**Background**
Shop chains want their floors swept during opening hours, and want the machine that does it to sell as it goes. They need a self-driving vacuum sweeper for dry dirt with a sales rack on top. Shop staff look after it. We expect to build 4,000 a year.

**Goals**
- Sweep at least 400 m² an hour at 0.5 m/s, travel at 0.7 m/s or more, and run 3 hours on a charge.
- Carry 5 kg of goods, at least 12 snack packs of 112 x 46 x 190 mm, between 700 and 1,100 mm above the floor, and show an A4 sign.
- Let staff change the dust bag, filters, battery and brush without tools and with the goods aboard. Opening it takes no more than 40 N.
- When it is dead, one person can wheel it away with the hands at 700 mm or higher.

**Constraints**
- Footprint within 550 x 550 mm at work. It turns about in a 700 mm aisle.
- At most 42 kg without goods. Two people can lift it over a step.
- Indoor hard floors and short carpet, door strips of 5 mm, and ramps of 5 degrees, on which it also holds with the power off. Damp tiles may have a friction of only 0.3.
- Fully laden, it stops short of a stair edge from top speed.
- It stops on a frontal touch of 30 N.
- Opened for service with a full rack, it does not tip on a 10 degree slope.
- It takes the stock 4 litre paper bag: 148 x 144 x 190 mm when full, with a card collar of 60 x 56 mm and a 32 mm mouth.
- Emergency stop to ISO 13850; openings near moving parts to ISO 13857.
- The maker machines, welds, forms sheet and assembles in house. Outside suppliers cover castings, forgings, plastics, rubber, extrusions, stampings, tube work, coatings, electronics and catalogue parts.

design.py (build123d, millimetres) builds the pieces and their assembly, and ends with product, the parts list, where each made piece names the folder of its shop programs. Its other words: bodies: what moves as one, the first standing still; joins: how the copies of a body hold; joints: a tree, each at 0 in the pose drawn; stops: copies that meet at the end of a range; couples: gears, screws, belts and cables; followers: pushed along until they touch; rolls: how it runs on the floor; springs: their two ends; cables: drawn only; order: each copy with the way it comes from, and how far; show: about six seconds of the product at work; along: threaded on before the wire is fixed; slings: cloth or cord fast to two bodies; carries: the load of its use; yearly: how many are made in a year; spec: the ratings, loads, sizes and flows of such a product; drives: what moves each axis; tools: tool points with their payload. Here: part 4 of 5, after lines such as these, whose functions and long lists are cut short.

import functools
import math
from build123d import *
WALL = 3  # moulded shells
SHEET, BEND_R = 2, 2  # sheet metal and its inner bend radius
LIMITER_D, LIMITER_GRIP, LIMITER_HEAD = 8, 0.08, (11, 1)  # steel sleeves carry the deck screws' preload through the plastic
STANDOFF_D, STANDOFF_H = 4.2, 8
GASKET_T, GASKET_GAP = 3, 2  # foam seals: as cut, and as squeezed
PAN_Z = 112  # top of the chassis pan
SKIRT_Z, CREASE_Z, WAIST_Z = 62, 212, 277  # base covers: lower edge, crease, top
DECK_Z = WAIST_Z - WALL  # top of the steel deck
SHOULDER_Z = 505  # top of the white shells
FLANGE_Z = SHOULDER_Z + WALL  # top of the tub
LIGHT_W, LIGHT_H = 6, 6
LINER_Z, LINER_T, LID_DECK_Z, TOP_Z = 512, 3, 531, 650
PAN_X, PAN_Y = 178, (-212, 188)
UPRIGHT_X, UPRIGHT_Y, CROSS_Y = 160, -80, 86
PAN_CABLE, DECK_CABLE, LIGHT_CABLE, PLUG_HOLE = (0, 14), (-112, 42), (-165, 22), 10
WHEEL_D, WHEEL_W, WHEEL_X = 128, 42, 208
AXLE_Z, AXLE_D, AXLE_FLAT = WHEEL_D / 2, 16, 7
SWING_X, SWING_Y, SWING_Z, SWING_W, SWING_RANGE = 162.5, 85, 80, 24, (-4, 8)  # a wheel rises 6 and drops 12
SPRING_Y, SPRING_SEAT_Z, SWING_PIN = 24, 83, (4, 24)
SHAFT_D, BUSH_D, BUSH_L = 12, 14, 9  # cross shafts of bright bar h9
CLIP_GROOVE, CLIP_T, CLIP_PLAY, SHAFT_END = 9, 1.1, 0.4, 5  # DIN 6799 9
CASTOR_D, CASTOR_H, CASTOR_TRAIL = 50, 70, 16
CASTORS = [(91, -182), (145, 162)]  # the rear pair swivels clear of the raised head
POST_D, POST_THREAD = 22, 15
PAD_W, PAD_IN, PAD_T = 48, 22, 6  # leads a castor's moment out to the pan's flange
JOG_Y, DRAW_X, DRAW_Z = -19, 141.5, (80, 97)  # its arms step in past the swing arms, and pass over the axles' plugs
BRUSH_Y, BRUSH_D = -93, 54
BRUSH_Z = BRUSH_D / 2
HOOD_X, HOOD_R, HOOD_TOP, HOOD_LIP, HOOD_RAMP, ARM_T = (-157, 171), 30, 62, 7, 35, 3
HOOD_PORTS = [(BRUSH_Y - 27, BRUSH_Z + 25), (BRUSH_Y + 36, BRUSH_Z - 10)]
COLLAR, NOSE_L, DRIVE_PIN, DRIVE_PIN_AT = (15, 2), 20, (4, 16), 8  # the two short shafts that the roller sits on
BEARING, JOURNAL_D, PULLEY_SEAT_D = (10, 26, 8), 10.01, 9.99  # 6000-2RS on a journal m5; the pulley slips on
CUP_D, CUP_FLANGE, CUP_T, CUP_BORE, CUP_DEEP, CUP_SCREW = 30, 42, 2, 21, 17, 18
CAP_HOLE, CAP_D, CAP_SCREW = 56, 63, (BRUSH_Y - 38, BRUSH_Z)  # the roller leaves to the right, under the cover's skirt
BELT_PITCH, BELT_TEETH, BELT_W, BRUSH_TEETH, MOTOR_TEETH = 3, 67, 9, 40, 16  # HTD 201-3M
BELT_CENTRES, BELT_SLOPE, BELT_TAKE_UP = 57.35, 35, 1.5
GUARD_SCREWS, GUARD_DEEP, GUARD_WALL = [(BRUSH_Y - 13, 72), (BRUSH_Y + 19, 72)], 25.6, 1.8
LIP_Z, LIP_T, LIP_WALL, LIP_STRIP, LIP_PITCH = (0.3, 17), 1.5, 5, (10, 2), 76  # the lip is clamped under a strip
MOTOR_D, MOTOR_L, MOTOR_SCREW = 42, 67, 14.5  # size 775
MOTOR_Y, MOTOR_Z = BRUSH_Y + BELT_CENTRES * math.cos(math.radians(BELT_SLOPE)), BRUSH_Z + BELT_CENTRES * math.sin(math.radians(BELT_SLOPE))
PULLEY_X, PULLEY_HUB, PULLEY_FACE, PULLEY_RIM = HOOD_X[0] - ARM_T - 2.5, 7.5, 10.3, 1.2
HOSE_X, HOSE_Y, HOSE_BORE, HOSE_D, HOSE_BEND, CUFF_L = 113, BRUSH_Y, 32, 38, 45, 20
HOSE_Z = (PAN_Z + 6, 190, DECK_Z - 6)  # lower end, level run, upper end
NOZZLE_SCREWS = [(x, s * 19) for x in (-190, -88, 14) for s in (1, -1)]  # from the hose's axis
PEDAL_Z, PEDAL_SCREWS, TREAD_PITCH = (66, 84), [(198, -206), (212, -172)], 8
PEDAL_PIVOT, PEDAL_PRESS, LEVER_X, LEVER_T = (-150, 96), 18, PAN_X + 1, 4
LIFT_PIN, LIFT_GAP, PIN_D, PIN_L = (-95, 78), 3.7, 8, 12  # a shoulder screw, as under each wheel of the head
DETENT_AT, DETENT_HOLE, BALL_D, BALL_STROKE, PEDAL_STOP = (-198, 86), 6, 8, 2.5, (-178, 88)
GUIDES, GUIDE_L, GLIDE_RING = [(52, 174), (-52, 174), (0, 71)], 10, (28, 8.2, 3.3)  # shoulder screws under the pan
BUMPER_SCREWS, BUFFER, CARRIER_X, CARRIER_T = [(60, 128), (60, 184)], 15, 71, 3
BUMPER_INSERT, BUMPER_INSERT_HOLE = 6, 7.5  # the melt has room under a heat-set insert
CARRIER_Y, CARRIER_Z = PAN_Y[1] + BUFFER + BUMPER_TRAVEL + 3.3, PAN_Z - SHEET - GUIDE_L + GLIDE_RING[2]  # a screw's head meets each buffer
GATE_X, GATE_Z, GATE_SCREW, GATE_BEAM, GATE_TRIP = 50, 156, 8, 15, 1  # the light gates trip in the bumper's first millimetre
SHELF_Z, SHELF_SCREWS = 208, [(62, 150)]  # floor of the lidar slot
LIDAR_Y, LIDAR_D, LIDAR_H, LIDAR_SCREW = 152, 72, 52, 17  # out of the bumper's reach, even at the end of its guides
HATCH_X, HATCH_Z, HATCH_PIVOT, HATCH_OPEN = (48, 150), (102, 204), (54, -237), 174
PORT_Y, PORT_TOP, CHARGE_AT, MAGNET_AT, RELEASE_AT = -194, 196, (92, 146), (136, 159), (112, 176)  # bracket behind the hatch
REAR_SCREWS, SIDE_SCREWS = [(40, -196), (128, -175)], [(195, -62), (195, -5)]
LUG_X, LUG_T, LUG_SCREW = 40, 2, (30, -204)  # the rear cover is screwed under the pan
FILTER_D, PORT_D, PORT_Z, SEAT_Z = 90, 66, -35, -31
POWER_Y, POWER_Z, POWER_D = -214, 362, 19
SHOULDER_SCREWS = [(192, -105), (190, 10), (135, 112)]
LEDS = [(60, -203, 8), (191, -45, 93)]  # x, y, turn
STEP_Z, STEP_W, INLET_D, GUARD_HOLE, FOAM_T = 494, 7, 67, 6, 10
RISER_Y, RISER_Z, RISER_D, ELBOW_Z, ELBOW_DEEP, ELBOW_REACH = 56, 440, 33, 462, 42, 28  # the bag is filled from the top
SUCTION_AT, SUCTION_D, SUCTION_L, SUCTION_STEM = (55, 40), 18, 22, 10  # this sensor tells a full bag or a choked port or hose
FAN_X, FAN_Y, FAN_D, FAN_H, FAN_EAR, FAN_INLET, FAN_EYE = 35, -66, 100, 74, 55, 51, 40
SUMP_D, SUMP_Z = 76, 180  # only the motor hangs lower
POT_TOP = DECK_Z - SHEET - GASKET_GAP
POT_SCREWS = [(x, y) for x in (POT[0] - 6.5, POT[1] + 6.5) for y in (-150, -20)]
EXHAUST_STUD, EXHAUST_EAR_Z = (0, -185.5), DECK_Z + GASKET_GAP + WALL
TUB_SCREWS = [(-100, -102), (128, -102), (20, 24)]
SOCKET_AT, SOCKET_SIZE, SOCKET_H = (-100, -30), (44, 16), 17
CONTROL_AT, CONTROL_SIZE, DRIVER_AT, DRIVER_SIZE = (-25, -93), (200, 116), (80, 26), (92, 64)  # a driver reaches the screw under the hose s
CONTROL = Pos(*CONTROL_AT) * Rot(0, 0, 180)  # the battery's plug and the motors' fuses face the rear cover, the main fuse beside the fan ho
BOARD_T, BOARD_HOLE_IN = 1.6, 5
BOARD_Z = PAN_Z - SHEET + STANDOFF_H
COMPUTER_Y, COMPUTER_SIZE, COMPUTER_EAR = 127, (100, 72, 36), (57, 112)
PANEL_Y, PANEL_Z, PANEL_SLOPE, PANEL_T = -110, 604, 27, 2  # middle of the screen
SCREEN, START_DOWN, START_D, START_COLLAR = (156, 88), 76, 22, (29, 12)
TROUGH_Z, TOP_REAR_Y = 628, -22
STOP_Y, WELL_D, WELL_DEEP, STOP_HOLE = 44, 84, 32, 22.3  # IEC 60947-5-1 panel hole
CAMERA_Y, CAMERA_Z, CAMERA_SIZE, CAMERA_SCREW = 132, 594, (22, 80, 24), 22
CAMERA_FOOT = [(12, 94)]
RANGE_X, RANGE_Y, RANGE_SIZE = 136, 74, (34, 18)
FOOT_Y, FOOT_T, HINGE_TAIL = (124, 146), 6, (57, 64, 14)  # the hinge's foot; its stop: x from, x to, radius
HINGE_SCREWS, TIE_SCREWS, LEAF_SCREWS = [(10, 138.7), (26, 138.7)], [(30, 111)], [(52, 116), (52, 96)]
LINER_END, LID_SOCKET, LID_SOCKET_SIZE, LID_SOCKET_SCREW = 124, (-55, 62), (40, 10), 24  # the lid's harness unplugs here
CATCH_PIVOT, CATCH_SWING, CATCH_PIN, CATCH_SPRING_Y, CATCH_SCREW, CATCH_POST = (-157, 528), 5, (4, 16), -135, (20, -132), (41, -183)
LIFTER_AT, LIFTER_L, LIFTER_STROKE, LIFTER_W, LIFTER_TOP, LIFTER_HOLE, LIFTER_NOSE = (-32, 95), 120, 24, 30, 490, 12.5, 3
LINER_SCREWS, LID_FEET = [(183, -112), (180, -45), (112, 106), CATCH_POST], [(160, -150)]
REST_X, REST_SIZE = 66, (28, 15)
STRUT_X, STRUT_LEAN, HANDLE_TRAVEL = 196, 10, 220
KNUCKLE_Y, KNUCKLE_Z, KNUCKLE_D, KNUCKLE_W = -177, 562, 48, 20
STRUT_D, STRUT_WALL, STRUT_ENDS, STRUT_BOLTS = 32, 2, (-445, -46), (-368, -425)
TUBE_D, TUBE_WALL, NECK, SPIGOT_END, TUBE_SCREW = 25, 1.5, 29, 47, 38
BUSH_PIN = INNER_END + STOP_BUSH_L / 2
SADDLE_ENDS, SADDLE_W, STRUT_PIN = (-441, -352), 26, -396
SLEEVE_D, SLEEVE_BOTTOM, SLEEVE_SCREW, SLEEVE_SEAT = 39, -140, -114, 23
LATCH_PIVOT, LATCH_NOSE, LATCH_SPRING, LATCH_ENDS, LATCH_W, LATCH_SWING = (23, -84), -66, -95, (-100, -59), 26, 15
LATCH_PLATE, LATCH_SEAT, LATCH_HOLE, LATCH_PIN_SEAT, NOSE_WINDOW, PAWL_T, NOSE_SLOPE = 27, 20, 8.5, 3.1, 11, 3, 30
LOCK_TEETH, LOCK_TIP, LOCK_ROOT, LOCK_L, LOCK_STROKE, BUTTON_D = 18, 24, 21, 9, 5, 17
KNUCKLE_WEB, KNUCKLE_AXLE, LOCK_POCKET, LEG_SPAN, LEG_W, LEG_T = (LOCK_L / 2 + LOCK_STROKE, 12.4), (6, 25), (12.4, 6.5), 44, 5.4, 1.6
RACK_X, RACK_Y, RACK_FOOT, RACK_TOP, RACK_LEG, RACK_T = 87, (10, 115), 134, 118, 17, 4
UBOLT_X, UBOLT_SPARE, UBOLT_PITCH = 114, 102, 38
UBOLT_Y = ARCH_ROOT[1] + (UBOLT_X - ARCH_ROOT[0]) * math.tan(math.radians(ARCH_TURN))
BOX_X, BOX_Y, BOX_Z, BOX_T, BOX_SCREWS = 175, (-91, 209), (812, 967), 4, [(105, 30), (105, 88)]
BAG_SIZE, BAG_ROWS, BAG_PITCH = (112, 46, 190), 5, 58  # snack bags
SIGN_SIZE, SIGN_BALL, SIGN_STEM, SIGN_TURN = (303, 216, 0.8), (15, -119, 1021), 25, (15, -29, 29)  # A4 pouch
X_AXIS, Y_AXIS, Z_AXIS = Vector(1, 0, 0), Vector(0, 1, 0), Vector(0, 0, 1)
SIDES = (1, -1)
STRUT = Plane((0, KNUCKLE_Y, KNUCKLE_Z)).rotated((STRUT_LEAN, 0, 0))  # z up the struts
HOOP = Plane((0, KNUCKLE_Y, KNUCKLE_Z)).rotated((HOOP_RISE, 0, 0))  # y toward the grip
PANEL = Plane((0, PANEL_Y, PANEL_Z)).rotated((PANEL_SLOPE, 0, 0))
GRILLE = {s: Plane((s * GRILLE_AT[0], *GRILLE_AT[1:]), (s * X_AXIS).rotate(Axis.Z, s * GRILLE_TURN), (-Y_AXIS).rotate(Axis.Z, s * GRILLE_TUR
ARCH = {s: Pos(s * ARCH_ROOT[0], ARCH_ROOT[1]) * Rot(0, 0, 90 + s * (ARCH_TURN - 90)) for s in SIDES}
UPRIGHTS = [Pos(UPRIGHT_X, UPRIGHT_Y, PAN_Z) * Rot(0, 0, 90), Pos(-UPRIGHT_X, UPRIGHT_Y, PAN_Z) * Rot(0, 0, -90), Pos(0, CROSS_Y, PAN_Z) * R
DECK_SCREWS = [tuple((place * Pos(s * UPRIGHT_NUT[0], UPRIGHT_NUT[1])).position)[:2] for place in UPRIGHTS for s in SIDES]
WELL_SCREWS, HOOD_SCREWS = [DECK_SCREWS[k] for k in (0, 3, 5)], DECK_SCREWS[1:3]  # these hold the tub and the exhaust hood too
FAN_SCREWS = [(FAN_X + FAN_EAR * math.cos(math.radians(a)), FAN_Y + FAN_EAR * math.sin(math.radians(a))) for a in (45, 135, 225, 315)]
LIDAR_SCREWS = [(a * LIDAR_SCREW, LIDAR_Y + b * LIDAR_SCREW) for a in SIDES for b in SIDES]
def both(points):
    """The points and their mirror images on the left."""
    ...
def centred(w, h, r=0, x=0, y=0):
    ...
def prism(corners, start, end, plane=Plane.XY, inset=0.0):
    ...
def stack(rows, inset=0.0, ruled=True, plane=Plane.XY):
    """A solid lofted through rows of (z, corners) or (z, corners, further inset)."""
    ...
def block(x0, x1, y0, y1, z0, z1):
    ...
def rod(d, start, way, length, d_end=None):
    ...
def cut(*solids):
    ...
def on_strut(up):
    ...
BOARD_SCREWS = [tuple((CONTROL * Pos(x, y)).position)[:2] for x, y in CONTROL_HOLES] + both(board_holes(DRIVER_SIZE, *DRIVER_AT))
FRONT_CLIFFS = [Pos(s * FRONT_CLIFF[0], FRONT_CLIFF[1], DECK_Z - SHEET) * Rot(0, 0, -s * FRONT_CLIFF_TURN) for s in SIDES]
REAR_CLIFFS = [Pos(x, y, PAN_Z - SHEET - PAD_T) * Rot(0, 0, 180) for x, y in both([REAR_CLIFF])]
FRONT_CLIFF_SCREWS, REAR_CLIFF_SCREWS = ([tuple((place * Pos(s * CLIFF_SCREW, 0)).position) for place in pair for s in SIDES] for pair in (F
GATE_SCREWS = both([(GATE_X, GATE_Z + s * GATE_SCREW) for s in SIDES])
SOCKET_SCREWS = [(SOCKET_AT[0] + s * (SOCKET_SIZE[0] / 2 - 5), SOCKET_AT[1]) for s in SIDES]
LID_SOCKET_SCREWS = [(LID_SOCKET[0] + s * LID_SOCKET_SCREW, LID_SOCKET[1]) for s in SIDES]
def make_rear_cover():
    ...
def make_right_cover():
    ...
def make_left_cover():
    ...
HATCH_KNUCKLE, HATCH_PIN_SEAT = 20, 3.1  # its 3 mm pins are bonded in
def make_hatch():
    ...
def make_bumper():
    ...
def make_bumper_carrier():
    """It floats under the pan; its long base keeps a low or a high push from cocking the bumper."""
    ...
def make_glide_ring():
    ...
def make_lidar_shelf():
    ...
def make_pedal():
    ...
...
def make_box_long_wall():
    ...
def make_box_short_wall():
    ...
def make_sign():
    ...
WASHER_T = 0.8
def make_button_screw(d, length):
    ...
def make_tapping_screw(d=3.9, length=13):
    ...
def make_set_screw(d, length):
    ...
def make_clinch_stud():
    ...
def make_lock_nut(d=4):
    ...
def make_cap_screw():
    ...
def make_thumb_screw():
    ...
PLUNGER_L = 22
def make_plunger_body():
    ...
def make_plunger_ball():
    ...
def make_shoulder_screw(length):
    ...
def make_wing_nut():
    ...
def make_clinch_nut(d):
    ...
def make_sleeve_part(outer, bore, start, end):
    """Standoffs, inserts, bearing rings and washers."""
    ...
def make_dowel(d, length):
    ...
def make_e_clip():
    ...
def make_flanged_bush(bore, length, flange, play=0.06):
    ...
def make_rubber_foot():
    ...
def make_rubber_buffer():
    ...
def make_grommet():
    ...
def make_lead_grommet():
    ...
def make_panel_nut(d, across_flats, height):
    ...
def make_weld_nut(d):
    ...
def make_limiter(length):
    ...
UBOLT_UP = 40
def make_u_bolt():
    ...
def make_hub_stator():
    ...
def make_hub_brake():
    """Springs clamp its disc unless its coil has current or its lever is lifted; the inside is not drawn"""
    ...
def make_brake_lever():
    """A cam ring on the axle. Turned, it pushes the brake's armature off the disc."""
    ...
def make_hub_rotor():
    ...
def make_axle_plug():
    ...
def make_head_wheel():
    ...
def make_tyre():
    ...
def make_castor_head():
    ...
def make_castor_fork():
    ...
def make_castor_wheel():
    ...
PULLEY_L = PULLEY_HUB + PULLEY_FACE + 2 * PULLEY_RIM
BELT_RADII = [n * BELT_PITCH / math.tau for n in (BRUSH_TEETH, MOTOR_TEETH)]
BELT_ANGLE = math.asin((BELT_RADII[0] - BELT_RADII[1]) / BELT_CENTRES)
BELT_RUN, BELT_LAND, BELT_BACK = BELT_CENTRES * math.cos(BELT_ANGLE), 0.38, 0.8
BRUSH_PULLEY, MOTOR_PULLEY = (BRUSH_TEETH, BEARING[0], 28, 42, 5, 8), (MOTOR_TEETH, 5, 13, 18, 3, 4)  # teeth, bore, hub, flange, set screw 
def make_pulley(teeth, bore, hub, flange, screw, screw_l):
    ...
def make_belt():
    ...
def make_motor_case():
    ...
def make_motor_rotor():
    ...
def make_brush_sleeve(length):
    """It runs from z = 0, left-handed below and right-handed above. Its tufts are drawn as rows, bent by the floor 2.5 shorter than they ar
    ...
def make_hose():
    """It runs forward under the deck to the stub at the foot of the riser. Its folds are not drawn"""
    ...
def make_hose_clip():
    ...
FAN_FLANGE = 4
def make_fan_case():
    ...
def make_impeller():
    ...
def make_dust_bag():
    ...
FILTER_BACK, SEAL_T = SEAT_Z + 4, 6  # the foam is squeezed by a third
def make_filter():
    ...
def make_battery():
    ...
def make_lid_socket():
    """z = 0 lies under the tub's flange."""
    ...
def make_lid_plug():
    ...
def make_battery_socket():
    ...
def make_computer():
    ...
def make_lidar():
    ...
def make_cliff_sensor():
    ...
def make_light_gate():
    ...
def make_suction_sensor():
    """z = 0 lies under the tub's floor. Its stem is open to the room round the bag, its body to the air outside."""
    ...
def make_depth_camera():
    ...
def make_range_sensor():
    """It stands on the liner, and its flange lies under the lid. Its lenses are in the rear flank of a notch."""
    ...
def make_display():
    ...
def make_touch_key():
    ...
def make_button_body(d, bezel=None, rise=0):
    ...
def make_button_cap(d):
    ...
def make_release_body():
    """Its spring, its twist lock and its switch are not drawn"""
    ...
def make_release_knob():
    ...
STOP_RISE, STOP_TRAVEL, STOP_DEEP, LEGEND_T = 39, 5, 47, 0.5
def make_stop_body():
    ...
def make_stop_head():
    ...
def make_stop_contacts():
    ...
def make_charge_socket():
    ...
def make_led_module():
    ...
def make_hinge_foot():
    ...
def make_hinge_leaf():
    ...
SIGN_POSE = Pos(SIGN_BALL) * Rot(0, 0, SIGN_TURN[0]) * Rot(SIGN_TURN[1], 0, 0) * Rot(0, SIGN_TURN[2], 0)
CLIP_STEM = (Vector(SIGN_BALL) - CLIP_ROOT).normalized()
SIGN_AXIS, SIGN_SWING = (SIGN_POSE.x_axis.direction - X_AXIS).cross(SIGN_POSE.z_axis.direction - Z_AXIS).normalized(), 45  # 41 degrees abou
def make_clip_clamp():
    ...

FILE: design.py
def make_clip_jaw():
    with BuildPart() as jaw:
        add([Pos(SIGN_BALL) * Solid.make_sphere(7.5), SIGN_POSE * rod(6, (0, 0, 4), Z_AXIS, SIGN_STEM - 6), SIGN_POSE * prism(centred(7, 26, 2, 0, SIGN_STEM + 8), -11, 11, Plane.YZ)])
        cut(Pos(SIGN_BALL) * Solid.make_sphere(5.03), rod(1, SIGN_BALL, -CLIP_STEM.rotate(Axis((0, 0, 0), SIGN_AXIS), -SIGN_SWING / 2), 8, 18), SIGN_POSE * block(-12, 12, -SIGN_SIZE[2] / 2, SIGN_SIZE[2] / 2, SIGN_STEM, 60))
    return jaw.part


def make_snack_bag():
    w, d, h = BAG_SIZE
    rows = [(0, w - 8, d - 8), (0.2 * h, w - 6, d), (0.6 * h, w - 4, d - 14), (0.88 * h, w, 3), (h, w, 2)]
    with BuildPart() as bag:
        add(stack([(z, centred(a, b, 0.45 * b)) for z, a, b in rows]))
    return bag.part


# ---------------------------------------------------------------- where things stand
DOWN, TO_FRONT, TO_REAR = Rot(180, 0, 0), Rot(-90, 0, 0), Rot(90, 0, 0)  # these turn a piece's z that way
OUTWARD = {1: Rot(0, 90, 0), -1: Rot(0, 0, 180) * Rot(0, 90, 0)}
WHEELS = [Pos(s * WHEEL_X, 0, AXLE_Z) * OUTWARD[s] for s in SIDES]
BRAKE_LEVERS = [wheel * Rot(0, 0, 90 - 90 * s) for wheel, s in zip(WHEELS, SIDES)]  # both point to the rear
CASTOR_PLACES = [Pos(x, y, CASTOR_H) * Rot(0, 0, -90) for x, y in both(CASTORS)]
STRUTS = [STRUT.location * Pos(s * STRUT_X, 0) * Rot(0, 0, 90 - 90 * s) for s in SIDES]
SLEEVE_SCREWS = [strut * Pos(SLEEVE_SEAT, 0, SLEEVE_SCREW) * OUTWARD[1] for strut in STRUTS]
INNER_KNUCKLES = [Plane((s * STRUT_X, KNUCKLE_Y, KNUCKLE_Z), -STRUT.z_dir, -s * X_AXIS).location for s in SIDES]
OUTER_KNUCKLES = [Plane((s * STRUT_X, KNUCKLE_Y, KNUCKLE_Z), HOOP.y_dir, s * X_AXIS).location for s in SIDES]
CUP = Pos(HOOD_X[0] - ARM_T, BRUSH_Y, BRUSH_Z) * OUTWARD[1] * Rot(0, 0, 90)
CAP = Plane.YZ.offset(HOOD_X[1] + ARM_T).location * Pos(BRUSH_Y, BRUSH_Z)
BEARINGS = [CUP * Pos(0, 0, CUP_DEEP - n * BEARING[2]) for n in (2, 1)] + [CAP * Pos(0, 0, -ARM_T)]
BRUSH_SHAFT = Pos(JOURNALS[0], BRUSH_Y, BRUSH_Z) * OUTWARD[1]
HEAD_AXLES = [Pos(x, *HEAD_WHEEL_AT) * OUTWARD[-s] for s, x in zip(SIDES, HOOD_X[::-1])]
HEAD_WHEELS = [axle * Pos(0, 0, PIN_L / 2) for axle in HEAD_AXLES]
LIFT = Pos(HOOD_X[1] + ARM_T, *LIFT_PIN) * OUTWARD[1]
PLUNGER, STOP_SCREW = (Pos(PAN_X, *at) * OUTWARD[1] for at in (DETENT_AT, PEDAL_STOP))
BALL_SEAT = math.sqrt(BALL_D**2 - DETENT_HOLE**2) / 2  # from the lever's face to the middle of the ball
BALL = Pos(LEVER_X - BALL_SEAT + BALL_D / 2 - BALL_STROKE, *DETENT_AT) * OUTWARD[1]
BUFFERS = [Pos(x, PAN_Y[1], z) for x, z in both(BUMPER_SCREWS[:1])]
KNUCKLE_ENDS = [k * Pos(0, 0, KNUCKLE_AXLE[1] / 2) for k in INNER_KNUCKLES + OUTER_KNUCKLES]
LOCK_SPRINGS = [k * Pos(0, 0, LOCK_L / 2 - LOCK_POCKET[1]) for k in INNER_KNUCKLES] + [Pos(0, CATCH_SPRING_Y, LINER_TOP)]  # the third is the lid catch's
ROLLER = Pos(sum(CORE_X) / 2, BRUSH_Y, BRUSH_Z) * OUTWARD[1]
BRUSH_APEX = Pos(HOSE_X, BRUSH_Y, BRUSH_Z) * OUTWARD[1]
MOTOR = Plane((HOOD_X[0], MOTOR_Y, MOTOR_Z), Z_AXIS.rotate(Axis.X, BELT_SLOPE), -X_AXIS).location
BELT = Plane((PULLEY_X, BRUSH_Y, BRUSH_Z), Y_AXIS.rotate(Axis.X, BELT_SLOPE), -X_AXIS).location
PULLEYS = [  # turned so that their grooves take the belt's teeth
    BELT * Rot(0, 0, 90 - math.degrees(BELT_ANGLE - BELT_PITCH / 2 / BELT_RADII[0])),
    BELT * Pos(BELT_CENTRES, 0) * Rot(0, 0, 90 - math.degrees(BELT_ANGLE + (BELT_PITCH / 2 - BELT_RUN % BELT_PITCH) / BELT_RADII[1])),
]
FAN = Pos(FAN_X, FAN_Y, POT_TOP)
CLIFFS = [place for pair in zip(FRONT_CLIFFS, REAR_CLIFFS) for place in pair]
DRIVERS = [Pos(s * DRIVER_AT[0], DRIVER_AT[1], BOARD_Z) * Rot(0, 0, 90 - 90 * s) for s in SIDES]
CHARGE_SOCKET = Pos(CHARGE_AT[0], PORT_Y, CHARGE_AT[1]) * TO_REAR
RELEASE = Pos(RELEASE_AT[0], PORT_Y - SHEET, RELEASE_AT[1]) * TO_REAR
START = PANEL.location * Pos(0, -START_DOWN)
POWER = Pos(0, POWER_Y, POWER_Z) * TO_REAR
WELL_Z = TOP_Z - WELL_DEEP
STOP = Pos(0, STOP_Y, WELL_Z + LEGEND_T)
LED_PLACES = [Pos(s * x, y, FLANGE_Z) * Rot(0, 0, s * turn) for s in SIDES for x, y, turn in LEDS]
SIGN = SIGN_POSE * Pos(0, 0, SIGN_STEM) * TO_REAR
BOX_FLOOR_Z, BOX_MIDDLE = BOX_Z[0] + BOX_T, sum(BOX_Y) / 2


def places(points, z, turn=Rot()):
    return [Pos(*p[:2], z) * turn for p in points]


def on_bulkhead(points, y, turn):
    return [Pos(x, y, z) * turn for x, z in points]


def deck_screw_z(x, y):
    """Five of the deck's screws also hold the exhaust hood and the tub, each through a steel limiter."""
    return EXHAUST_EAR_Z + LIMITER_HEAD[1] if (x, y) in HOOD_SCREWS else DECK_Z + (WALL + LIMITER_HEAD[1]) * ((x, y) in WELL_SCREWS)


if __name__ == "__main__":
    upright, swing_arm, castor_post, knuckle = make_upright(), make_swing_arm(), make_castor_post(), make_knuckle()
    side_light_guide, long_wall, short_wall = make_side_light_guide(), make_box_long_wall(), make_box_short_wall()
    bush, e_clip, washer = make_flanged_bush(SHAFT_D, BUSH_L, 20), make_e_clip(), make_sleeve_part(9, 4.3, 0, WASHER_T)
    weld_nut, buffer, glide_ring, button_body, button_cap = make_weld_nut(6), make_rubber_buffer(), make_glide_ring(), make_button_body(POWER_D), make_button_cap(POWER_D)
    button_nut = make_panel_nut(POWER_D, POWER_D + 3, 3)

    def copies(locations, piece):
        return [place * piece for place in locations]

    assembly = Compound(children=[
        Pos() * make_chassis_pan(),  # Chassis pan-1
        *copies(UPRIGHTS, upright),  # Upright
        Pos() * make_bulkhead(),  # Bulkhead-1
        Pos() * make_port_bracket(),  # Port bracket-1
        *copies([Pos(x, y, PAN_Z - SHEET - PAD_T / 2) * Rot(0, 180 * (x < 0), 0) for x, y in both(CASTORS[:1])], make_rear_castor_pad()),  # Rear castor pad
        *copies([Pos(x, y, PAN_Z - SHEET - PAD_T / 2) * Rot(0, 180 * (x < 0), 0) for x, y in both(CASTORS[1:])], make_front_castor_pad()),  # Front castor pad
        *copies(places(GUIDES, PAN_Z + SHEET, DOWN) + [STOP_SCREW * Pos(0, 0, -SHEET)], weld_nut),  # Weld nut
        PLUNGER * Pos(0, 0, -SHEET) * make_weld_nut(12),  # Plunger nut-1
        *copies(places(DECK_SCREWS, DECK_Z - 2 * SHEET, DOWN), make_clinch_nut(5)),  # Deck nut
        *copies([Pos(s * (UPRIGHT_X - SHEET), *on_strut(up)) * OUTWARD[-s] for s in SIDES for up in STRUT_BOLTS], make_clinch_nut(6)),  # Strut nut
        *copies(places(both(PAN_NUTS), PAN_Z) + places(both([COMPUTER_EAR]), PAN_Z - SHEET, DOWN), make_clinch_nut(4)),  # Pan nut
        *copies(places(both(SHELF_SCREWS), SHELF_Z - WALL - SHEET, DOWN), make_clinch_nut(4)),  # Shelf nut
        *copies(on_bulkhead(GATE_SCREWS, PAN_Y[1] - SHEET, TO_REAR), make_clinch_nut(3)),  # Gate nut
        *copies([place * Pos(0, -SHEET) * TO_REAR for place in BUFFERS], make_clinch_nut(4)),  # Buffer nut
        *copies(places(BOARD_SCREWS, PAN_Z - SHEET), make_sleeve_part(STANDOFF_D, 3, 0, STANDOFF_H)),  # Standoff
        *copies([Pos(*PAN_CABLE, PAN_Z), Pos(*DECK_CABLE, DECK_Z)], make_grommet()),  # Grommet
        *copies(places(both(CASTORS), CASTOR_H), castor_post),  # Castor post
        *copies(places(both(CASTORS), PAN_Z), make_button_screw(8, 20)),  # Post screw
        *copies(CASTOR_PLACES, make_castor_head()),  # Castor head
        *copies(CASTOR_PLACES, make_castor_fork()),  # Castor fork
        *copies(CASTOR_PLACES, make_castor_wheel()),  # Castor wheel
        Pos(0, SWING_Y, SWING_Z) * OUTWARD[1] * make_swing_shaft(),  # Swing shaft-1
        *copies([Pos(x - CLIP_T / 2, SWING_Y, SWING_Z) * OUTWARD[1] * Rot(0, 0, 180) for x in SWING_CLIPS], e_clip),  # Swing clip
        *copies([Pos(s * SWING_X, SWING_Y, SWING_Z) for s in SIDES], swing_arm),  # Swing arm
        *copies(places(both([(SWING_X, SWING_Y)]), SWING_Z - SWING_PIN[1] / 2), make_dowel(*SWING_PIN)),  # Swing pin
        *copies([Pos(s * (PAN_X - SHEET), SWING_Y, SWING_Z) * OUTWARD[-s] for s in SIDES], bush),  # Swing bush
        *copies([Pos(s * SWING_X + x, 0, AXLE_Z - AXLE_FLAT - 6) * DOWN for s in SIDES for x in ARM_SCREWS], make_set_screw(5, 6)),  # Axle screw
        *copies(places(both([(SWING_X, SPRING_Y)]), SPRING_SEAT_Z), make_wheel_spring()),  # Wheel spring
        *copies(places(both([(SWING_X, SPRING_Y)]), PAN_Z - SHEET), buffer),  # Spring buffer
        *copies(WHEELS, make_hub_stator()),  # Hub motor stator
        *copies(WHEELS, make_hub_rotor()),  # Hub motor rotor
        *copies(WHEELS, make_tyre()),  # Tyre
        *copies(WHEELS, make_hub_brake()),  # Hub brake
        *copies(BRAKE_LEVERS, make_brake_lever()),  # Brake lever
        *copies(WHEELS, make_axle_plug()),  # Axle plug
        Pos() * make_brush_hood(),  # Brush hood-1
        Pos() * make_motor_arm(),  # Motor arm-1
        Pos() * make_lift_arm(),  # Lift arm-1
        *copies([Pos(s * (DRAW_X - ARM_T / 2), SWING_Y, SWING_Z) * OUTWARD[-s] for s in SIDES], bush),  # Head bush
        *copies(HEAD_WHEELS, make_head_wheel()),  # Head wheel
        *copies(HEAD_AXLES, make_shoulder_screw(PIN_L)),  # Head wheel screw
        LIFT * make_shoulder_screw(PIN_L),  # Lift pin-1
        *copies([place * Pos(0, 0, -ARM_T) * DOWN for place in HEAD_AXLES + [LIFT]], make_lock_nut(6)),  # Head nut
        *copies([Pos(x + s * ARM_T, y, z) * OUTWARD[s] for s, x in zip((-1, 1), HOOD_X) for y, z in HOOD_PORTS], make_button_screw(5, 12)),  # Hood screw
        CUP * make_bearing_cup(),  # Bearing cup-1
        *copies([CUP * Pos(s * CUP_SCREW, 0, -CUP_T) * DOWN for s in SIDES], make_button_screw(3, 5)),  # Cup screw
        *copies(BEARINGS, make_sleeve_part(BEARING[1], 15.2, 0, BEARING[2])),  # Bearing outer ring
        *copies(BEARINGS, make_sleeve_part(15.1, BEARING[0], 0, BEARING[2])),  # Bearing inner ring
        BRUSH_SHAFT * make_brush_shaft(),  # Brush shaft-1
        BRUSH_SHAFT * Pos(-DRIVE_PIN[1] / 2, 0, DRIVE_PIN_AT) * OUTWARD[1] * make_dowel(*DRIVE_PIN),  # Drive pin-1
        ROLLER * make_roller_core(),  # Roller core-1
        BRUSH_APEX * make_brush_sleeve(CORE_X[0] - HOSE_X),  # Long brush sleeve-1
        BRUSH_APEX * make_brush_sleeve(CORE_X[1] - HOSE_X),  # Short brush sleeve-1
        Pos(JOURNALS[1], BRUSH_Y, BRUSH_Z) * OUTWARD[-1] * make_roller_stub(),  # Roller stub-1
        CAP * make_roller_cap(),  # Roller cap-1
        CAP * Pos(CAP_SCREW[0] - BRUSH_Y, 0, WALL) * make_thumb_screw(),  # Thumb screw-1
        MOTOR * make_motor_case(),  # Brush motor case-1
        MOTOR * make_motor_rotor(),  # Brush motor rotor-1
        *copies([MOTOR * Pos(s * MOTOR_SCREW, 0, ARM_T) for s in SIDES], washer),  # Motor washer
        *copies([MOTOR * Pos(s * MOTOR_SCREW, 0, ARM_T + WASHER_T) for s in SIDES], make_button_screw(4, 8)),  # Motor screw
        PULLEYS[0] * make_pulley(*BRUSH_PULLEY),  # Brush pulley-1
        PULLEYS[0] * Pos(BRUSH_PULLEY[1] / 2 + BRUSH_PULLEY[5], 0, PULLEY_HUB / 2) * OUTWARD[1] * make_set_screw(*BRUSH_PULLEY[4:]),  # Brush pulley screw-1
        PULLEYS[1] * make_pulley(*MOTOR_PULLEY),  # Motor pulley-1
        PULLEYS[1] * Pos(MOTOR_PULLEY[1] / 2 + MOTOR_PULLEY[5], 0, PULLEY_HUB / 2) * OUTWARD[1] * make_set_screw(*MOTOR_PULLEY[4:]),  # Motor pulley screw-1
        BELT * Pos(0, 0, (PULLEY_HUB + PULLEY_L) / 2) * make_belt(),  # Belt-1
        Pos() * make_belt_guard(),  # Belt guard-1
        *copies([Pos(HOOD_X[0] - ARM_T - 2, y, z) * OUTWARD[-1] for y, z in GUARD_SCREWS], make_button_screw(3, 5)),  # Guard screw
        Pos() * make_floor_lip(),  # Floor lip-1
        Pos() * make_lip_strip(),  # Lip strip-1
        *copies([Pos(x, LIP_Y - LIP_T - LIP_STRIP[1], z) * TO_REAR for x, z in LIP_SCREWS], make_button_screw(3, 8)),  # Lip screw
        Pos(HOSE_X, HOSE_Y, HOOD_TOP) * make_nozzle(),  # Nozzle-1
        *copies([Pos(HOSE_X + x, HOSE_Y + y, HOOD_TOP + WALL) for x, y in NOZZLE_SCREWS], make_button_screw(4, 10)),  # Nozzle screw
        Pos(HOSE_X, 0) * make_hose(),  # Hose-1
        *copies([Pos(HOSE_X, HOSE_Y, HOSE_Z[0] + CUFF_L / 2), Pos(HOSE_X, RISER_Y, HOSE_Z[2] - CUFF_L / 2)], make_hose_clip()),  # Hose clip
        Pos() * make_stub_plate(),  # Stub plate-1
        Pos(HOSE_X, RISER_Y, DECK_Z) * make_hose_stub(),  # Hose stub-1
        Pos() * make_pedal(),  # Pedal-1
        *copies(places(PEDAL_SCREWS, PEDAL_Z[0] - LEVER_T, DOWN), make_tapping_screw()),  # Pedal screw
        Pos() * make_pedal_lever(),  # Pedal lever-1
        Pos(0, *PEDAL_PIVOT) * OUTWARD[1] * make_pedal_shaft(),  # Pedal shaft-1
        *copies([Pos(s * PAN_X, *PEDAL_PIVOT) * OUTWARD[s] for s in SIDES], bush),  # Pedal bush
        Pos(PEDAL_CLIPS[0] - CLIP_T / 2, *PEDAL_PIVOT) * OUTWARD[1] * Rot(0, 0, 180) * e_clip,  # Pedal clip-1
        STOP_SCREW * make_cap_screw(),  # Pedal stop screw-1
        PLUNGER * make_plunger_body(),  # Ball plunger body-1
        BALL * make_plunger_ball(),  # Ball plunger ball-1
        CONTROL * Pos(0, 0, BOARD_Z) * make_control_board(),  # Control board-1
        *copies(DRIVERS, make_wheel_driver()),  # Wheel driver
        *copies(places(BOARD_SCREWS, BOARD_Z + BOARD_T), make_button_screw(3, 6)),  # Board screw
        Pos(0, COMPUTER_Y, PAN_Z) * make_computer(),  # Navigation computer-1
        *copies(places(both([COMPUTER_EAR]), PAN_Z + SHEET), make_button_screw(4, 6)),  # Computer screw
        *copies(CLIFFS, make_cliff_sensor()),  # Cliff sensor
        *copies(places(FRONT_CLIFF_SCREWS, DECK_Z), make_button_screw(3, 6)),  # Front cliff screw
        *copies(places(REAR_CLIFF_SCREWS, PAN_Z), make_button_screw(3, 12)),  # Rear cliff screw
        *copies(on_bulkhead(both([(GATE_X, GATE_Z)]), PAN_Y[1], TO_FRONT * Rot(0, 0, 90)), make_light_gate()),  # Light gate
        *copies(on_bulkhead(GATE_SCREWS, PAN_Y[1] + 3, TO_FRONT), make_button_screw(3, 8)),  # Gate screw
        Pos() * make_lidar_shelf(),  # Lidar shelf-1
        *copies(places(both(SHELF_SCREWS), SHELF_Z), make_button_screw(4, 8)),  # Shelf screw
        Pos(0, LIDAR_Y, SHELF_Z) * make_lidar(),  # Lidar-1
        *copies(places(LIDAR_SCREWS, SHELF_Z - WALL, DOWN), make_button_screw(3, 8)),  # Lidar screw
        Pos() * make_bumper(),  # Bumper-1
        *copies(on_bulkhead(both(BUMPER_SCREWS), CARRIER_Y + CARRIER_T, TO_REAR), make_sleeve_part(7, 6, -BUMPER_INSERT, 0)),  # Bumper insert
        Pos() * make_bumper_carrier(),  # Bumper carrier-1
        *copies(on_bulkhead(both(BUMPER_SCREWS), CARRIER_Y, TO_REAR), make_button_screw(6, 10)),  # Bumper screw
        *copies(places(GUIDES, PAN_Z - SHEET, DOWN), make_shoulder_screw(GUIDE_L)),  # Bumper guide
        *copies(places(GUIDES, PAN_Z - SHEET, DOWN) + places(GUIDES, PAN_Z - SHEET - GUIDE_L), glide_ring),  # Glide ring
        *copies([place * TO_REAR for place in BUFFERS], buffer),  # Bumper buffer
        *copies([place * TO_FRONT for place in BUFFERS], make_bumper_spring()),  # Bumper spring
        CHARGE_SOCKET * make_charge_socket(),  # Charge socket-1
        CHARGE_SOCKET * Pos(0, 0, SHEET + 2) * make_panel_nut(16, 18, 2),  # Charge socket nut-1
        RELEASE * make_release_body(),  # Release knob body-1
        RELEASE * make_release_knob(),  # Release knob-1
        RELEASE * Pos(0, 0, -SHEET) * button_nut,  # Release knob nut-1
        Pos() * make_hatch(),  # Hatch-1
        *copies([Pos(*HATCH_PIVOT, PAN_Z), Pos(*HATCH_PIVOT, PORT_TOP) * DOWN], make_dowel(3, HATCH_KNUCKLE)),  # Hatch pin
        Pos(MAGNET_AT[0], PORT_Y - SHEET, MAGNET_AT[1]) * TO_REAR * make_dowel(8, 3),  # Magnet-1
        Pos() * make_deck(),  # Deck-1
        Pos() * make_hinge_post(),  # Hinge post-1
        Pos() * make_hinge_bar(),  # Hinge bar-1
        Pos() * make_lid_strike(),  # Lid strike-1
        Pos() * make_lifter_bracket(),  # Lifter bracket-1
        Pos(*LIFTER_AT, LINER_Z) * make_lifter_rod(),  # Lifter rod-1
        Pos(*LIFTER_AT, LIFTER_SEAT) * make_lifter_spring(),  # Lifter spring-1
        Pos(*LIFTER_AT, LIFTER_SEAT + LIFTER_SPRING[4]) * make_sleeve_part(*LIFTER_WASHER[:2], 0, LIFTER_WASHER[2]),  # Lifter washer-1
        *copies([Pos(*LIFTER_AT, z) * Rot(0, 0, 90) for z in LIFTER_CLIPS], e_clip),  # Lifter clip

        *copies(places(DECK_NUTS, DECK_Z - SHEET, DOWN), make_clinch_nut(4)),  # Cover nut
        *copies(places(FAN_SCREWS + POT_SCREWS, DECK_Z, DOWN) + places([EXHAUST_STUD], DECK_Z - SHEET), make_clinch_stud()),  # Deck stud
        *copies([Pos(x, y, deck_screw_z(x, y)) for x, y in DECK_SCREWS], make_button_screw(5, 16)),  # Deck screw
        *copies(places(WELL_SCREWS, DECK_Z), make_limiter(WALL)),  # Tub limiter
        *copies(places(HOOD_SCREWS, DECK_Z), make_limiter(EXHAUST_EAR_Z - DECK_Z)),  # Hood limiter
        *copies([FAN, Pos(FAN_X, FAN_Y, DECK_Z + GASKET_GAP - GASKET_T)], make_fan_gasket()),  # Fan gasket
        *copies(places(FAN_SCREWS + POT_SCREWS, POT_TOP), make_sleeve_part(8, 4.3, 0, GASKET_GAP)),  # Gasket spacer
        FAN * make_fan_case(),  # Fan case-1
        FAN * make_impeller(),  # Fan impeller-1
        Pos() * make_fan_housing(),  # Fan housing-1
        Pos(0, 0, POT_TOP) * make_housing_gasket(),  # Housing gasket-1
        Pos(FAN_X, FAN_Y, SUMP_Z + 1.5) * make_lead_grommet(),  # Lead grommet-1
        *copies(places(FAN_SCREWS, POT_TOP - FAN_FLANGE, DOWN) + places(POT_SCREWS, POT_TOP - WALL, DOWN) + places([EXHAUST_STUD], EXHAUST_EAR_Z), make_lock_nut()),  # Lock nut
        Pos(*SOCKET_AT, DECK_Z) * make_battery_socket(),  # Battery socket-1
        *copies(places(SOCKET_SCREWS, DECK_Z - SHEET, DOWN), make_button_screw(3, 6)),  # Socket screw
        Pos() * make_exhaust_hood(),  # Exhaust hood-1
        Pos(0, 0, DECK_Z + GASKET_GAP - GASKET_T) * make_hood_gasket(),  # Hood gasket-1
        Pos() * make_rear_cover(),  # Rear cover-1
        Pos() * make_right_cover(),  # Right cover-1
        Pos() * make_left_cover(),  # Left cover-1
        *copies(places(both(SIDE_SCREWS), WAIST_Z) + places(both([LUG_SCREW]), PAN_Z - SHEET - LUG_T, DOWN), make_button_screw(4, 8)),  # Cover screw
        Pos() * make_rear_shell(),  # Rear shell-1
        *copies(places(both(REAR_SCREWS), WAIST_Z + WALL), make_button_screw(4, 10)),  # Shell screw
        Pos() * make_front_shell(),  # Front shell-1
        *copies([GRILLE[s].location for s in SIDES], make_grille()),  # Grille
        *copies([GRILLE[s].location for s in SIDES], make_filter()),  # Filter
        *copies([GRILLE[s].location for s in SIDES], make_sleeve_part(FILTER_D, FILTER_D - 14, FILTER_BACK - SEAL_T, FILTER_BACK)),  # Filter seal
        POWER * button_body,  # Power button body-1
        POWER * button_cap,  # Power button-1
        POWER * Pos(0, 0, -WALL) * button_nut,  # Power button nut-1
        Pos() * make_tub(),  # Tub-1
        *copies(places(TUB_SCREWS, DECK_Z + WALL), make_button_screw(4, 8)),  # Tub screw
        *copies(places(both(TIE_SCREWS), FLANGE_Z), make_button_screw(4, 10)),  # Tie screw
        Pos(HOSE_X, RISER_Y, ELBOW_Z) * make_inlet_elbow(),  # Inlet elbow-1
        Pos(HOSE_X, RISER_Y, DECK_Z + GASKET_GAP - GASKET_T) * make_riser_gasket(),  # Riser gasket-1
        Pos(*SUCTION_AT, DECK_Z) * make_suction_sensor(),  # Suction sensor-1
        Pos(*SUCTION_AT, DECK_Z + WALL) * DOWN * make_panel_nut(SUCTION_STEM, 14, 3),  # Suction sensor nut-1
        Pos(FAN_X, FAN_Y, FOAM_Z) * make_motor_filter(),  # Motor filter-1
        Pos(*LID_SOCKET, SHOULDER_Z) * make_lid_socket(),  # Lid socket-1
        *copies(places(LID_SOCKET_SCREWS, FLANGE_Z), make_button_screw(3, 8)),  # Lid socket screw
        Pos(*LID_SOCKET, SHOULDER_Z) * make_lid_plug(),  # Lid plug-1
        *copies(places(both(SHOULDER_SCREWS), FLANGE_Z), make_tapping_screw()),  # Shoulder screw
        Pos() * make_rear_light_guide(),  # Rear light guide-1
        *copies([Pos(), Pos(0, 0, 2 * SHOULDER_Z + LIGHT_H) * Rot(0, 180, 0)], side_light_guide),  # Side light guide
        *copies(LED_PLACES, make_led_module()),  # LED module
        Pos() * make_dust_bag(),  # Dust bag-1
        Pos(0, 0, STEP_Z + GASKET_GAP - GASKET_T) * make_cover_gasket(),  # Cover gasket-1
        Pos() * make_bag_cover(),  # Bag cover-1
        Pos() * make_battery(),  # Battery-1
        Pos() * make_hinge_foot(),  # Hinge foot-1
        Pos() * make_hinge_leaf(),  # Hinge leaf-1
        *copies(places(both(HINGE_SCREWS), SHOULDER_Z + FOOT_T), make_button_screw(4, 12)),  # Hinge screw
        Pos() * make_lid(),  # Lid-1
        Pos() * make_lid_liner(),  # Lid liner-1
        *copies(places(both(LINER_SCREWS), LINER_Z, DOWN), make_tapping_screw()),  # Lid screw
        *copies(places(both(LEAF_SCREWS) + both(CAMERA_FOOT) + both([CATCH_SCREW]), LINER_Z, DOWN), make_button_screw(4, 8)),  # Liner screw
        Pos() * make_lid_catch(),  # Lid catch-1
        Pos() * make_catch_bracket(),  # Catch bracket-1
        *copies(places(both([CATCH_SCREW]), LINER_TOP + SHEET), make_clinch_nut(4)),  # Catch nut
        *copies([Pos(s * (CATCH_CHEEK + SHEET + 1), *CATCH_PIVOT) * OUTWARD[-s] for s in SIDES], make_dowel(*CATCH_PIN)),  # Catch pin
        *copies(places(both(LID_FEET), LINER_Z), make_rubber_foot()),  # Lid foot
        Pos() * make_camera_bracket(),  # Camera bracket-1
        *copies(places(both(CAMERA_FOOT), LINER_Z + LINER_T + SHEET), make_clinch_nut(4)),  # Camera nut
        Pos(0, CAMERA_Y - CAMERA_SIZE[2], CAMERA_Z) * TO_FRONT * make_depth_camera(),  # Depth camera-1
        *copies([Pos(0, CAMERA_Y - CAMERA_SIZE[2] - SHEET, CAMERA_Z + s * CAMERA_SCREW) * TO_REAR for s in SIDES], make_button_screw(3, 6)),  # Camera screw
        *copies(places(both([(RANGE_X, RANGE_Y)]), LID_DECK_Z), make_range_sensor()),  # Range sensor
        PANEL.location * make_screen_panel(),  # Screen panel-1
        PANEL.location * make_display(),  # Display-1
        *copies([place * DOWN for place in DISPLAY_SCREWS], make_button_screw(3, 8)),  # Display screw
        *copies(KEYS, make_touch_key()),  # Touch key
        START * make_button_body(START_D, *START_COLLAR),  # Start button body-1
        START * Pos(0, 0, START_COLLAR[1]) * make_button_cap(START_D),  # Start button-1
        START * Pos(0, 0, -PANEL_T) * make_panel_nut(START_D, START_D + 3, 3),  # Start button nut-1
        STOP * make_sleeve_part(60, STOP_HOLE, -LEGEND_T, 0),  # Stop legend-1
        STOP * make_stop_body(),  # Stop button body-1
        STOP * make_stop_head(),  # Stop button head-1
        STOP * Pos(0, 0, -LEGEND_T - WALL) * make_panel_nut(22, 27, 6),  # Stop button nut-1
        STOP * make_stop_contacts(),  # Stop button contacts-1
        *copies([ARCH[s] for s in SIDES], make_arch()),  # Arch
        *copies([Pos(p) * DOWN for s in SIDES for p in arch_screws(s)], make_button_screw(5, 10)),  # Arch screw
        *copies(places(both([(REST_X, TOP_REAR_Y)]), TOP_Z), make_hoop_rest()),  # Hoop rest
        *copies(STRUTS, make_strut_saddle()),  # Strut saddle
        *copies(STRUTS, make_strut_tube()),  # Strut tube
        *copies(STRUTS, make_strut_filler()),  # Strut filler
        *copies([strut * Pos(UPRIGHT_X - SHEET - STRUT_X, 0, STRUT_PIN) * OUTWARD[1] for strut in STRUTS], make_dowel(4, 50)),  # Strut pin
        *copies([strut * Pos(STRUT_D / 2, 0, up) * OUTWARD[1] for strut in STRUTS for up in STRUT_BOLTS], make_button_screw(6, 60)),  # Strut bolt
        *copies(STRUTS, make_slide_tube()),  # Slide tube
        *copies(STRUTS, make_stop_bush()),  # Stop bush
        *copies(STRUTS, make_guide_bush()),  # Guide bush
        *copies([strut * Pos(-13.5, 0, BUSH_PIN) * OUTWARD[1] for strut in STRUTS], make_dowel(4, 27)),  # Bush pin
        *copies(STRUTS, make_sleeve()),  # Sleeve
        *copies(SLEEVE_SCREWS, make_sleeve_part(5, 4, -6, 0)),  # Sleeve insert
        *copies(SLEEVE_SCREWS, make_set_screw(4, 10)),  # Sleeve screw
        *copies(STRUTS, make_latch()),  # Latch
        *copies(STRUTS, make_latch_pawl()),  # Latch pawl
        *copies([strut * Pos(LATCH_PIVOT[0], -LATCH_W / 2, LATCH_PIVOT[1]) * TO_FRONT for strut in STRUTS], make_dowel(3, LATCH_W)),  # Latch pin
        *copies([strut * Pos(LATCH_SEAT, 0, LATCH_SPRING) * OUTWARD[1] for strut in STRUTS], make_latch_spring()),  # Latch spring
        *copies(INNER_KNUCKLES + OUTER_KNUCKLES, knuckle),  # Knuckle
        *copies([k * Pos(TUBE_SCREW, 0, TUBE_D / 2) for k in INNER_KNUCKLES] + [k * Pos(TUBE_SCREW, 0, -TUBE_D / 2) * DOWN for k in OUTER_KNUCKLES], make_button_screw(4, 8)),  # Knuckle screw
        *copies(OUTER_KNUCKLES, make_sleeve_part(KNUCKLE_AXLE[0], 4, -KNUCKLE_AXLE[1] / 2, KNUCKLE_AXLE[1] / 2)),  # Knuckle axle
        *copies(KNUCKLE_ENDS, washer),  # Knuckle washer
        *copies([end * Pos(0, 0, WASHER_T) for end in KNUCKLE_ENDS], make_button_screw(4, 8)),  # Knuckle axle screw
        *copies(OUTER_KNUCKLES, make_lock_gear()),  # Lock gear
        *copies(OUTER_KNUCKLES, make_lock_button()),  # Lock button
        *copies(LOCK_SPRINGS, make_lock_spring()),  # Lock spring
        HOOP.location * make_hoop(),  # Hoop-1
        Pos() * make_right_rack_bracket(),  # Right rack bracket-1
        Pos() * make_left_rack_bracket(),  # Left rack bracket-1
        *copies(places(both(BOX_SCREWS), BOX_Z[0] - RACK_T, DOWN), make_clinch_nut(4)),  # Box nut
        *copies(places(both([(UBOLT_X, UBOLT_Y)]), TOP_Z), make_u_bolt()),  # U-bolt
        *copies(places(both([(UBOLT_X, UBOLT_Y + s * UBOLT_PITCH / 2) for s in SIDES]), TOP_Z + RACK_T), make_wing_nut()),  # Wing nut
        Pos(0, 0, BOX_FLOOR_Z) * make_box_floor(),  # Box floor-1
        *copies(places([(0, BOX_Y[0] + BOX_T), (0, BOX_Y[1])], BOX_FLOOR_Z, TO_REAR), long_wall),  # Box long wall
        *copies(places([(BOX_X - BOX_T, BOX_MIDDLE), (-BOX_X, BOX_MIDDLE)], BOX_FLOOR_Z, Rot(0, 0, 90) * TO_REAR), short_wall),  # Box short wall
        *copies(places(both(BOX_SCREWS), BOX_FLOOR_Z), washer),  # Box washer
        *copies(places(both(BOX_SCREWS), BOX_FLOOR_Z + WASHER_T), make_button_screw(4, 12)),  # Box screw
        *copies(places([(i * (BAG_SIZE[0] + 1), BOX_MIDDLE + (k - (BAG_ROWS - 1) / 2) * BAG_PITCH) for k in range(BAG_ROWS) for i in (-1, 0, 1)], BOX_FLOOR_Z), make_snack_bag()),  # Snack bag
        Pos() * make_clip_clamp(),  # Sign clamp-1
        Pos() * make_clip_jaw(),  # Sign jaw-1
        SIGN * make_sign(),  # Sign-1
    ])


# ---------------------------------------------------------------- product
def each(name, *numbers):
    """The names of copies: each("Pin", 3) gives Pin-1 to Pin-3, each("Pin", 2, 4) gives Pin-2 and Pin-4."""
    return [f"{name}-{n}" for n in (numbers if len(numbers) > 1 else range(1, numbers[0] + 1))]


def xyz(*point):
    point = point[0] if len(point) == 1 else point
    return [round(v, 3) for v in (point.position if isinstance(point, Location) else point)]


def made(material, finish, *names):
    return {name: {"folder": name.lower().replace(" ", "_"), "material": material, "finish": finish} for name in names}


def standard(size, *names, finish="zinc steel"):
    return {name: {"bought": size, "finish": finish} for name in names}


def unit(sold_as, *parts):
    """parts: name, material, finish, grams and further words"""
    return {name: {"bought": sold_as, "material": material, "finish": finish, "grams": grams, **dict(*more)} for name, material, finish, grams, *more in parts}


def thread(d, pitch, points, start, end, male=False):
    return {"threads": [{"male": male, "d": d, "pitch": pitch, "from": [x, y, start], "to": [x, y, end]} for x, y in points]}


def put(names, way, travel):
    return {"put": [names] if isinstance(names, str) else names, "from": xyz(way), "travel": travel}


def put_sides(name, ways, travel, count=1):
    """The copies on the right, then those on the left."""
    return [put([f"{name}-{k * count + n + 1}" for n in range(count)], way, travel) for k, way in enumerate(ways)]


def put_by(names, *path):
    return {"put": [names] if isinstance(names, str) else names, "path": [xyz(p) for p in path]}


def group(name, *steps):
    return {"group": name, "steps": list(steps)}


def first(*names):
    return {"put": list(names)}


def hinge(name, on, at, axis, **more):
    return {"name": name, "type": "hinge", "on": on, "moves": name, "at": xyz(at), "axis": xyz(axis), **more}


def slide(name, on, at, axis, **more):
    return {**hinge(name, on, at, axis, **more), "type": "slide"}


def spring(name, place, length, fixed, moving):
    return {"copy": name, "from": [fixed, xyz(place)], "to": [moving, xyz(place * Pos(0, 0, length))]}


UP, BELOW, FRONT, REAR, RIGHT, LEFT = Z_AXIS, -Z_AXIS, Y_AXIS, -Y_AXIS, X_AXIS, -X_AXIS
OUT, IN = (RIGHT, LEFT), (LEFT, RIGHT)
HANDS = ((1, "right", 1), (2, "left", -1))
GREY, BLACK, WHITE, BLUE = "#2b2f36 plastic", "#17181b plastic", "#eceef0 plastic", "#1565d8 plastic"

PIECES = {
    **made("steel DC01", "black paint", "Chassis pan", "Upright", "Bulkhead", "Port bracket", "Deck", "Hinge post", "Motor arm", "Lift arm", "Stub plate", "Lid strike", "Lifter bracket"),
    **made("steel DC01", "zinc steel", "Bumper carrier"),
    **made("mild steel S235", "black paint", "Rear castor pad", "Front castor pad", "Hinge bar", "Hose stub", "Right rack bracket", "Left rack bracket"),
    **made("structural steel S355", "black zinc", "Pedal lever"),
    **made("mild steel S235", "black zinc", "Pedal shaft"),
    **made("mild steel S235", "zinc steel", "Latch pawl"),
    **made("galvanised steel DX51D", "zinc steel", "Camera bracket", "Catch bracket"),
    **made("aluminium 5052-H32", "aluminium", "Lid liner"),
    **made("aluminium A380", "aluminium", "Swing arm"),
    **made("aluminium A380", "#2b2f36 paint", "Knuckle"),
    **made("free-cutting steel 11SMnPb30", "zinc steel", "Swing shaft", "Brush shaft", "Roller stub"),
    **made("aluminium 6061-T6", "aluminium", "Castor post", "Bearing cup"),
    **made("aluminium 6063-T6", "aluminium", "Brush hood", "Lip strip", "Roller core", "Strut saddle", "Strut filler"),
    **made("aluminium 6063-T6", "#1b1c1f anodised", "Strut tube", "Slide tube"),
    **made("aluminium 6063-T6", "#2b2f36 paint", "Hoop", "Arch", "Lid catch"),
    **made("spring steel", "steel", "Wheel spring", "Bumper spring", "Lock spring", "Latch spring", "Lifter spring"),
    **made("ABS", GREY, "Rear cover", "Right cover", "Left cover", "Hatch", "Bumper", "Lid"),
    **made("ABS", BLACK, "Lidar shelf", "Nozzle", "Tub", "Inlet elbow", "Bag cover", "Fan housing", "Exhaust hood", "Belt guard"),
    **made("ABS", WHITE, "Front shell", "Rear shell", "Grille"),
    **made("ABS", BLUE, "Pedal", "Hoop rest"),
    **made("PA6-GF30", GREY, "Sleeve", "Lock gear", "Roller cap"),
    **made("PA6-GF30", BLUE, "Latch"),
    **made("acetal (POM)", BLUE, "Lock button"),
    **made("acetal (POM)", BLACK, "Stop bush", "Guide bush", "Lifter rod"),
    **made("PA6", BLACK, "Glide ring"),
    **made("acrylic", "#2f9bff plastic", "Rear light guide", "Side light guide"),
    **made("acrylic", "#0b0c10 plastic", "Screen panel"),
    **made("acrylic", "clear", "Box floor", "Box long wall", "Box short wall"),
    **made("PET", "#f2c75c plastic", "Sign"),
    **made("foam", "black rubber", "Cover gasket", "Fan gasket", "Riser gasket", "Housing gasket", "Hood gasket", "Motor filter"),
    **made("rubber EPDM", "black rubber", "Floor lip"),
    **made("FR4", "green", "Control board", "Wheel driver"),
    # Every metric screw without a lock nut goes in with medium thread lock; those through ABS or acrylic take a nylon patch instead.
    **standard("ISO7380 M3x5", "Cup screw", "Guard screw"),
    **standard("ISO7380 M3x6", "Board screw", "Front cliff screw", "Socket screw", "Camera screw"),
    **standard("ISO7380 M3x8", "Lidar screw", "Gate screw", "Lid socket screw", "Lip screw", "Display screw"),
    **standard("ISO7380 M3x12", "Rear cliff screw"),
    **standard("ISO7380 M4x6", "Computer screw"),
    **standard("ISO7380 M4x8", "Liner screw", "Motor screw", "Shelf screw", "Cover screw", "Tub screw", "Knuckle axle screw"),
    **standard("ISO7380 M4x10", "Shell screw", "Tie screw", "Nozzle screw"),
    **standard("ISO7380 M4x12", "Hinge screw", "Box screw"),
    **standard("ISO7380 M4x8", "Knuckle screw", finish="blackened steel"),
    **standard("ISO7380 M5x10", "Arch screw"),
    **standard("ISO7380 M5x12", "Hood screw"),
    **standard("ISO7380 M5x16", "Deck screw"),
    **standard("ISO7380 M6x10", "Bumper screw"),
    **standard("ISO7380 M6x60", "Strut bolt"),
    **standard("ISO7380 M8x20", "Post screw"),
    **standard("ISO4762 M6x10", "Pedal stop screw"),
    **standard("TAPPING 3.9x13", "Pedal screw", "Shoulder screw", "Lid screw"),
    **standard("ISO4026 M3x4", "Motor pulley screw"),
    **standard("ISO4026 M4x10", "Sleeve screw", finish="blackened steel"),
    **standard("ISO4026 M5x6", "Axle screw"),
    **standard("ISO4026 M5x8", "Brush pulley screw"),
    **standard("DIN315 M6", "Wing nut"),
    **standard("ISO10511 M4", "Lock nut"),
    **standard("ISO7040 M6", "Head nut"),
    **unit("hexagon weld nut M6, DIN 929, unplated", ("Weld nut", "mild steel S235", "black paint", 3, thread(6, 1, [(0, 0)], 0, -5))),
    **unit("hexagon weld nut M12, DIN 929, unplated", ("Plunger nut", "mild steel S235", "black paint", 14, thread(12, 1.75, [(0, 0)], 0, -10))),
    **unit("headed compression limiter for M5, steel, 8 x 3, head 11 x 1", ("Tub limiter", "zinc steel", "zinc steel", 1.2)),
    **unit("headed compression limiter for M5, steel, 8 x 5, head 11 x 1", ("Hood limiter", "zinc steel", "zinc steel", 1.6)),
    **standard("ISO7089 M4", "Motor washer", "Knuckle washer"),
    **standard("NYLON M4", "Box washer", finish="white plastic"),
    **standard("STUD M4x15", "Deck stud"),
    **standard("CLINCH M3", "Gate nut"),
    **standard("CLINCH M4", "Pan nut", "Shelf nut", "Cover nut", "Camera nut", "Catch nut", "Box nut", "Buffer nut"),
    **standard("CLINCH M5", "Deck nut"),
    **standard("CLINCH M6", "Strut nut"),
    **standard("STANDOFF M3x8", "Standoff"),
    **standard("INSERT M4x6", "Sleeve insert", finish="brass"),
    **standard("INSERT M6x6", "Bumper insert", finish="brass"),
    **standard("DIN6799 9", "Swing clip", "Pedal clip", "Lifter clip"),
    **standard("ISO7089 M12", "Lifter washer"),
    **standard("ISO2338 3x20", "Hatch pin"),
    **standard("ISO2338 3x26", "Latch pin"),
    **standard("ISO2338 4x16", "Drive pin"),
    **standard("ISO2338 4x27", "Bush pin"),
    **unit("slotted spring pin ISO 8752 4 x 50, heavy duty", ("Strut pin", "spring steel", "blackened steel", 3.5)),  # spring pins are drawn solid
    **unit("slotted spring pin ISO 8752 4 x 24, heavy duty", ("Swing pin", "spring steel", "blackened steel", 1.7)),
    **unit("slotted spring pin ISO 8752 4 x 16, heavy duty", ("Catch pin", "spring steel", "blackened steel", 1.1)),
    **unit("sealed ball bearing 6000-2RS, 10 x 26 x 8", ("Bearing outer ring", "steel", "steel", 13), ("Bearing inner ring", "steel", "steel", 6)),
    **standard("MAGNET 8x3", "Magnet"),
    **standard("FOOT 10x4", "Lid foot", finish="black rubber"),
    **unit("flanged plain bush 12 x 14 x 9, flange 20, plastic", *((name, "filled pa6 with solid lubricant", "dark grey plastic", 0.8) for name in ("Swing bush", "Head bush", "Pedal bush"))),
    **unit("shoulder screw 8 x 10, M6, ISO 7379, 12.9", ("Bumper guide", "alloy steel 12.9", "blackened steel", 11, thread(6, 1, [(0, 0)], -2.6, -11, True))),
    **unit("shoulder screw 8 x 12, M6, ISO 7379, 12.9", *((name, "alloy steel 12.9", "blackened steel", 12, thread(6, 1, [(0, 0)], -2.6, -11, True)) for name in ("Head wheel screw", "Lift pin"))),
    **unit("knurled thumb screw M4 x 8, with collar, head 16 x 9.5", ("Thumb screw", "stainless steel 303", "stainless steel", 8.4, thread(4, 0.7, [(0, 0)], 0, -8, True))),
    **unit("ball plunger M12 x 22, slot, steel, 30 to 55 N", ("Ball plunger body", "mild steel", "blackened steel", 15, thread(12, 1.75, [(0, 0)], -PLUNGER_L, 0, True)), ("Ball plunger ball", "hardened steel", "steel", 2)),
    **unit("round steel spacer M4 x 25, tapped through, outside 6", ("Knuckle axle", "zinc steel", "zinc steel", 3.5, thread(4, 0.7, [(0, 0)], -KNUCKLE_AXLE[1] / 2, KNUCKLE_AXLE[1] / 2))),
    **unit("solid nylon wheel 36 x 12, bore 8, plain bearing", ("Head wheel", "nylon", BLACK, 12)),
    **unit("rubber grommet for a 30 mm hole, 30 x 24, 2 mm panel", ("Grommet", "rubber", "black rubber", 4, {"flexible": True})),
    **unit("blind rubber grommet for a 16 mm hole, 1.5 mm panel", ("Lead grommet", "rubber", "black rubber", 1.5, {"flexible": True})),
    **unit("aluminium round spacer M4 x 2, plain, outside 8", ("Gasket spacer", "aluminium", "aluminium", 0.2)),
    **unit("rubber buffer 15 x 15 M4, one stud 10 mm", *((name, "rubber", "black rubber", 7, thread(4, 0.7, [(0, 0)], 0, 10, True)) for name in ("Spring buffer", "Bumper buffer"))),
    **unit("square U-bolt M6, 32 x 56 inside", ("U-bolt", "zinc steel", "zinc steel", 34, thread(6, 1, [(0, s * UBOLT_PITCH / 2) for s in SIDES], -2, UBOLT_UP, True))),
    **unit("swivel castor 50 x 18, stem M8 x 15, trail 16, 40 kg", ("Castor head", "zinc steel", "zinc steel", 34, thread(8, 1.25, [(0, 0)], 0, POST_THREAD, True)), ("Castor fork", "zinc steel", "zinc steel", 57), ("Castor wheel", "rubber", "#26272a rubber", 32)),
    **unit("brushless hub motor 5 inch, 24 V 100 W, 3 N m, with Hall sensors, encoder and spring-applied brake 24 V 8 W, 4 N m, with a release lever",
           ("Hub motor stator", "steel", "steel", 1150), ("Hub motor rotor", "aluminium", "#3a3d42 paint", 900), ("Tyre", "rubber", "#26272a rubber", 230), ("Hub brake", "steel", "blackened steel", 350), ("Brake lever", "steel", "zinc steel", 16)),
    **unit("moulded push-in plug of a hub motor's lead, 12 pins, 15 A", ("Axle plug", "TPE", BLACK, 8)),
    **unit("brushed DC motor 775, 24 V 60 W, 3750 rpm", ("Brush motor case", "steel", "zinc steel", 230, thread(4, 0.7, both([(MOTOR_SCREW, 0)]), 0, -4.8)), ("Brush motor rotor", "steel", "steel", 130)),
    **unit("timing pulley HTD 3M, 40 teeth, 9 mm belt, bore 10", ("Brush pulley", "aluminium 6061", "aluminium", 46, {"threads": [{"male": False, "d": 5, "pitch": 0.8, "from": [5, 0, PULLEY_HUB / 2], "to": [14, 0, PULLEY_HUB / 2]}]})),
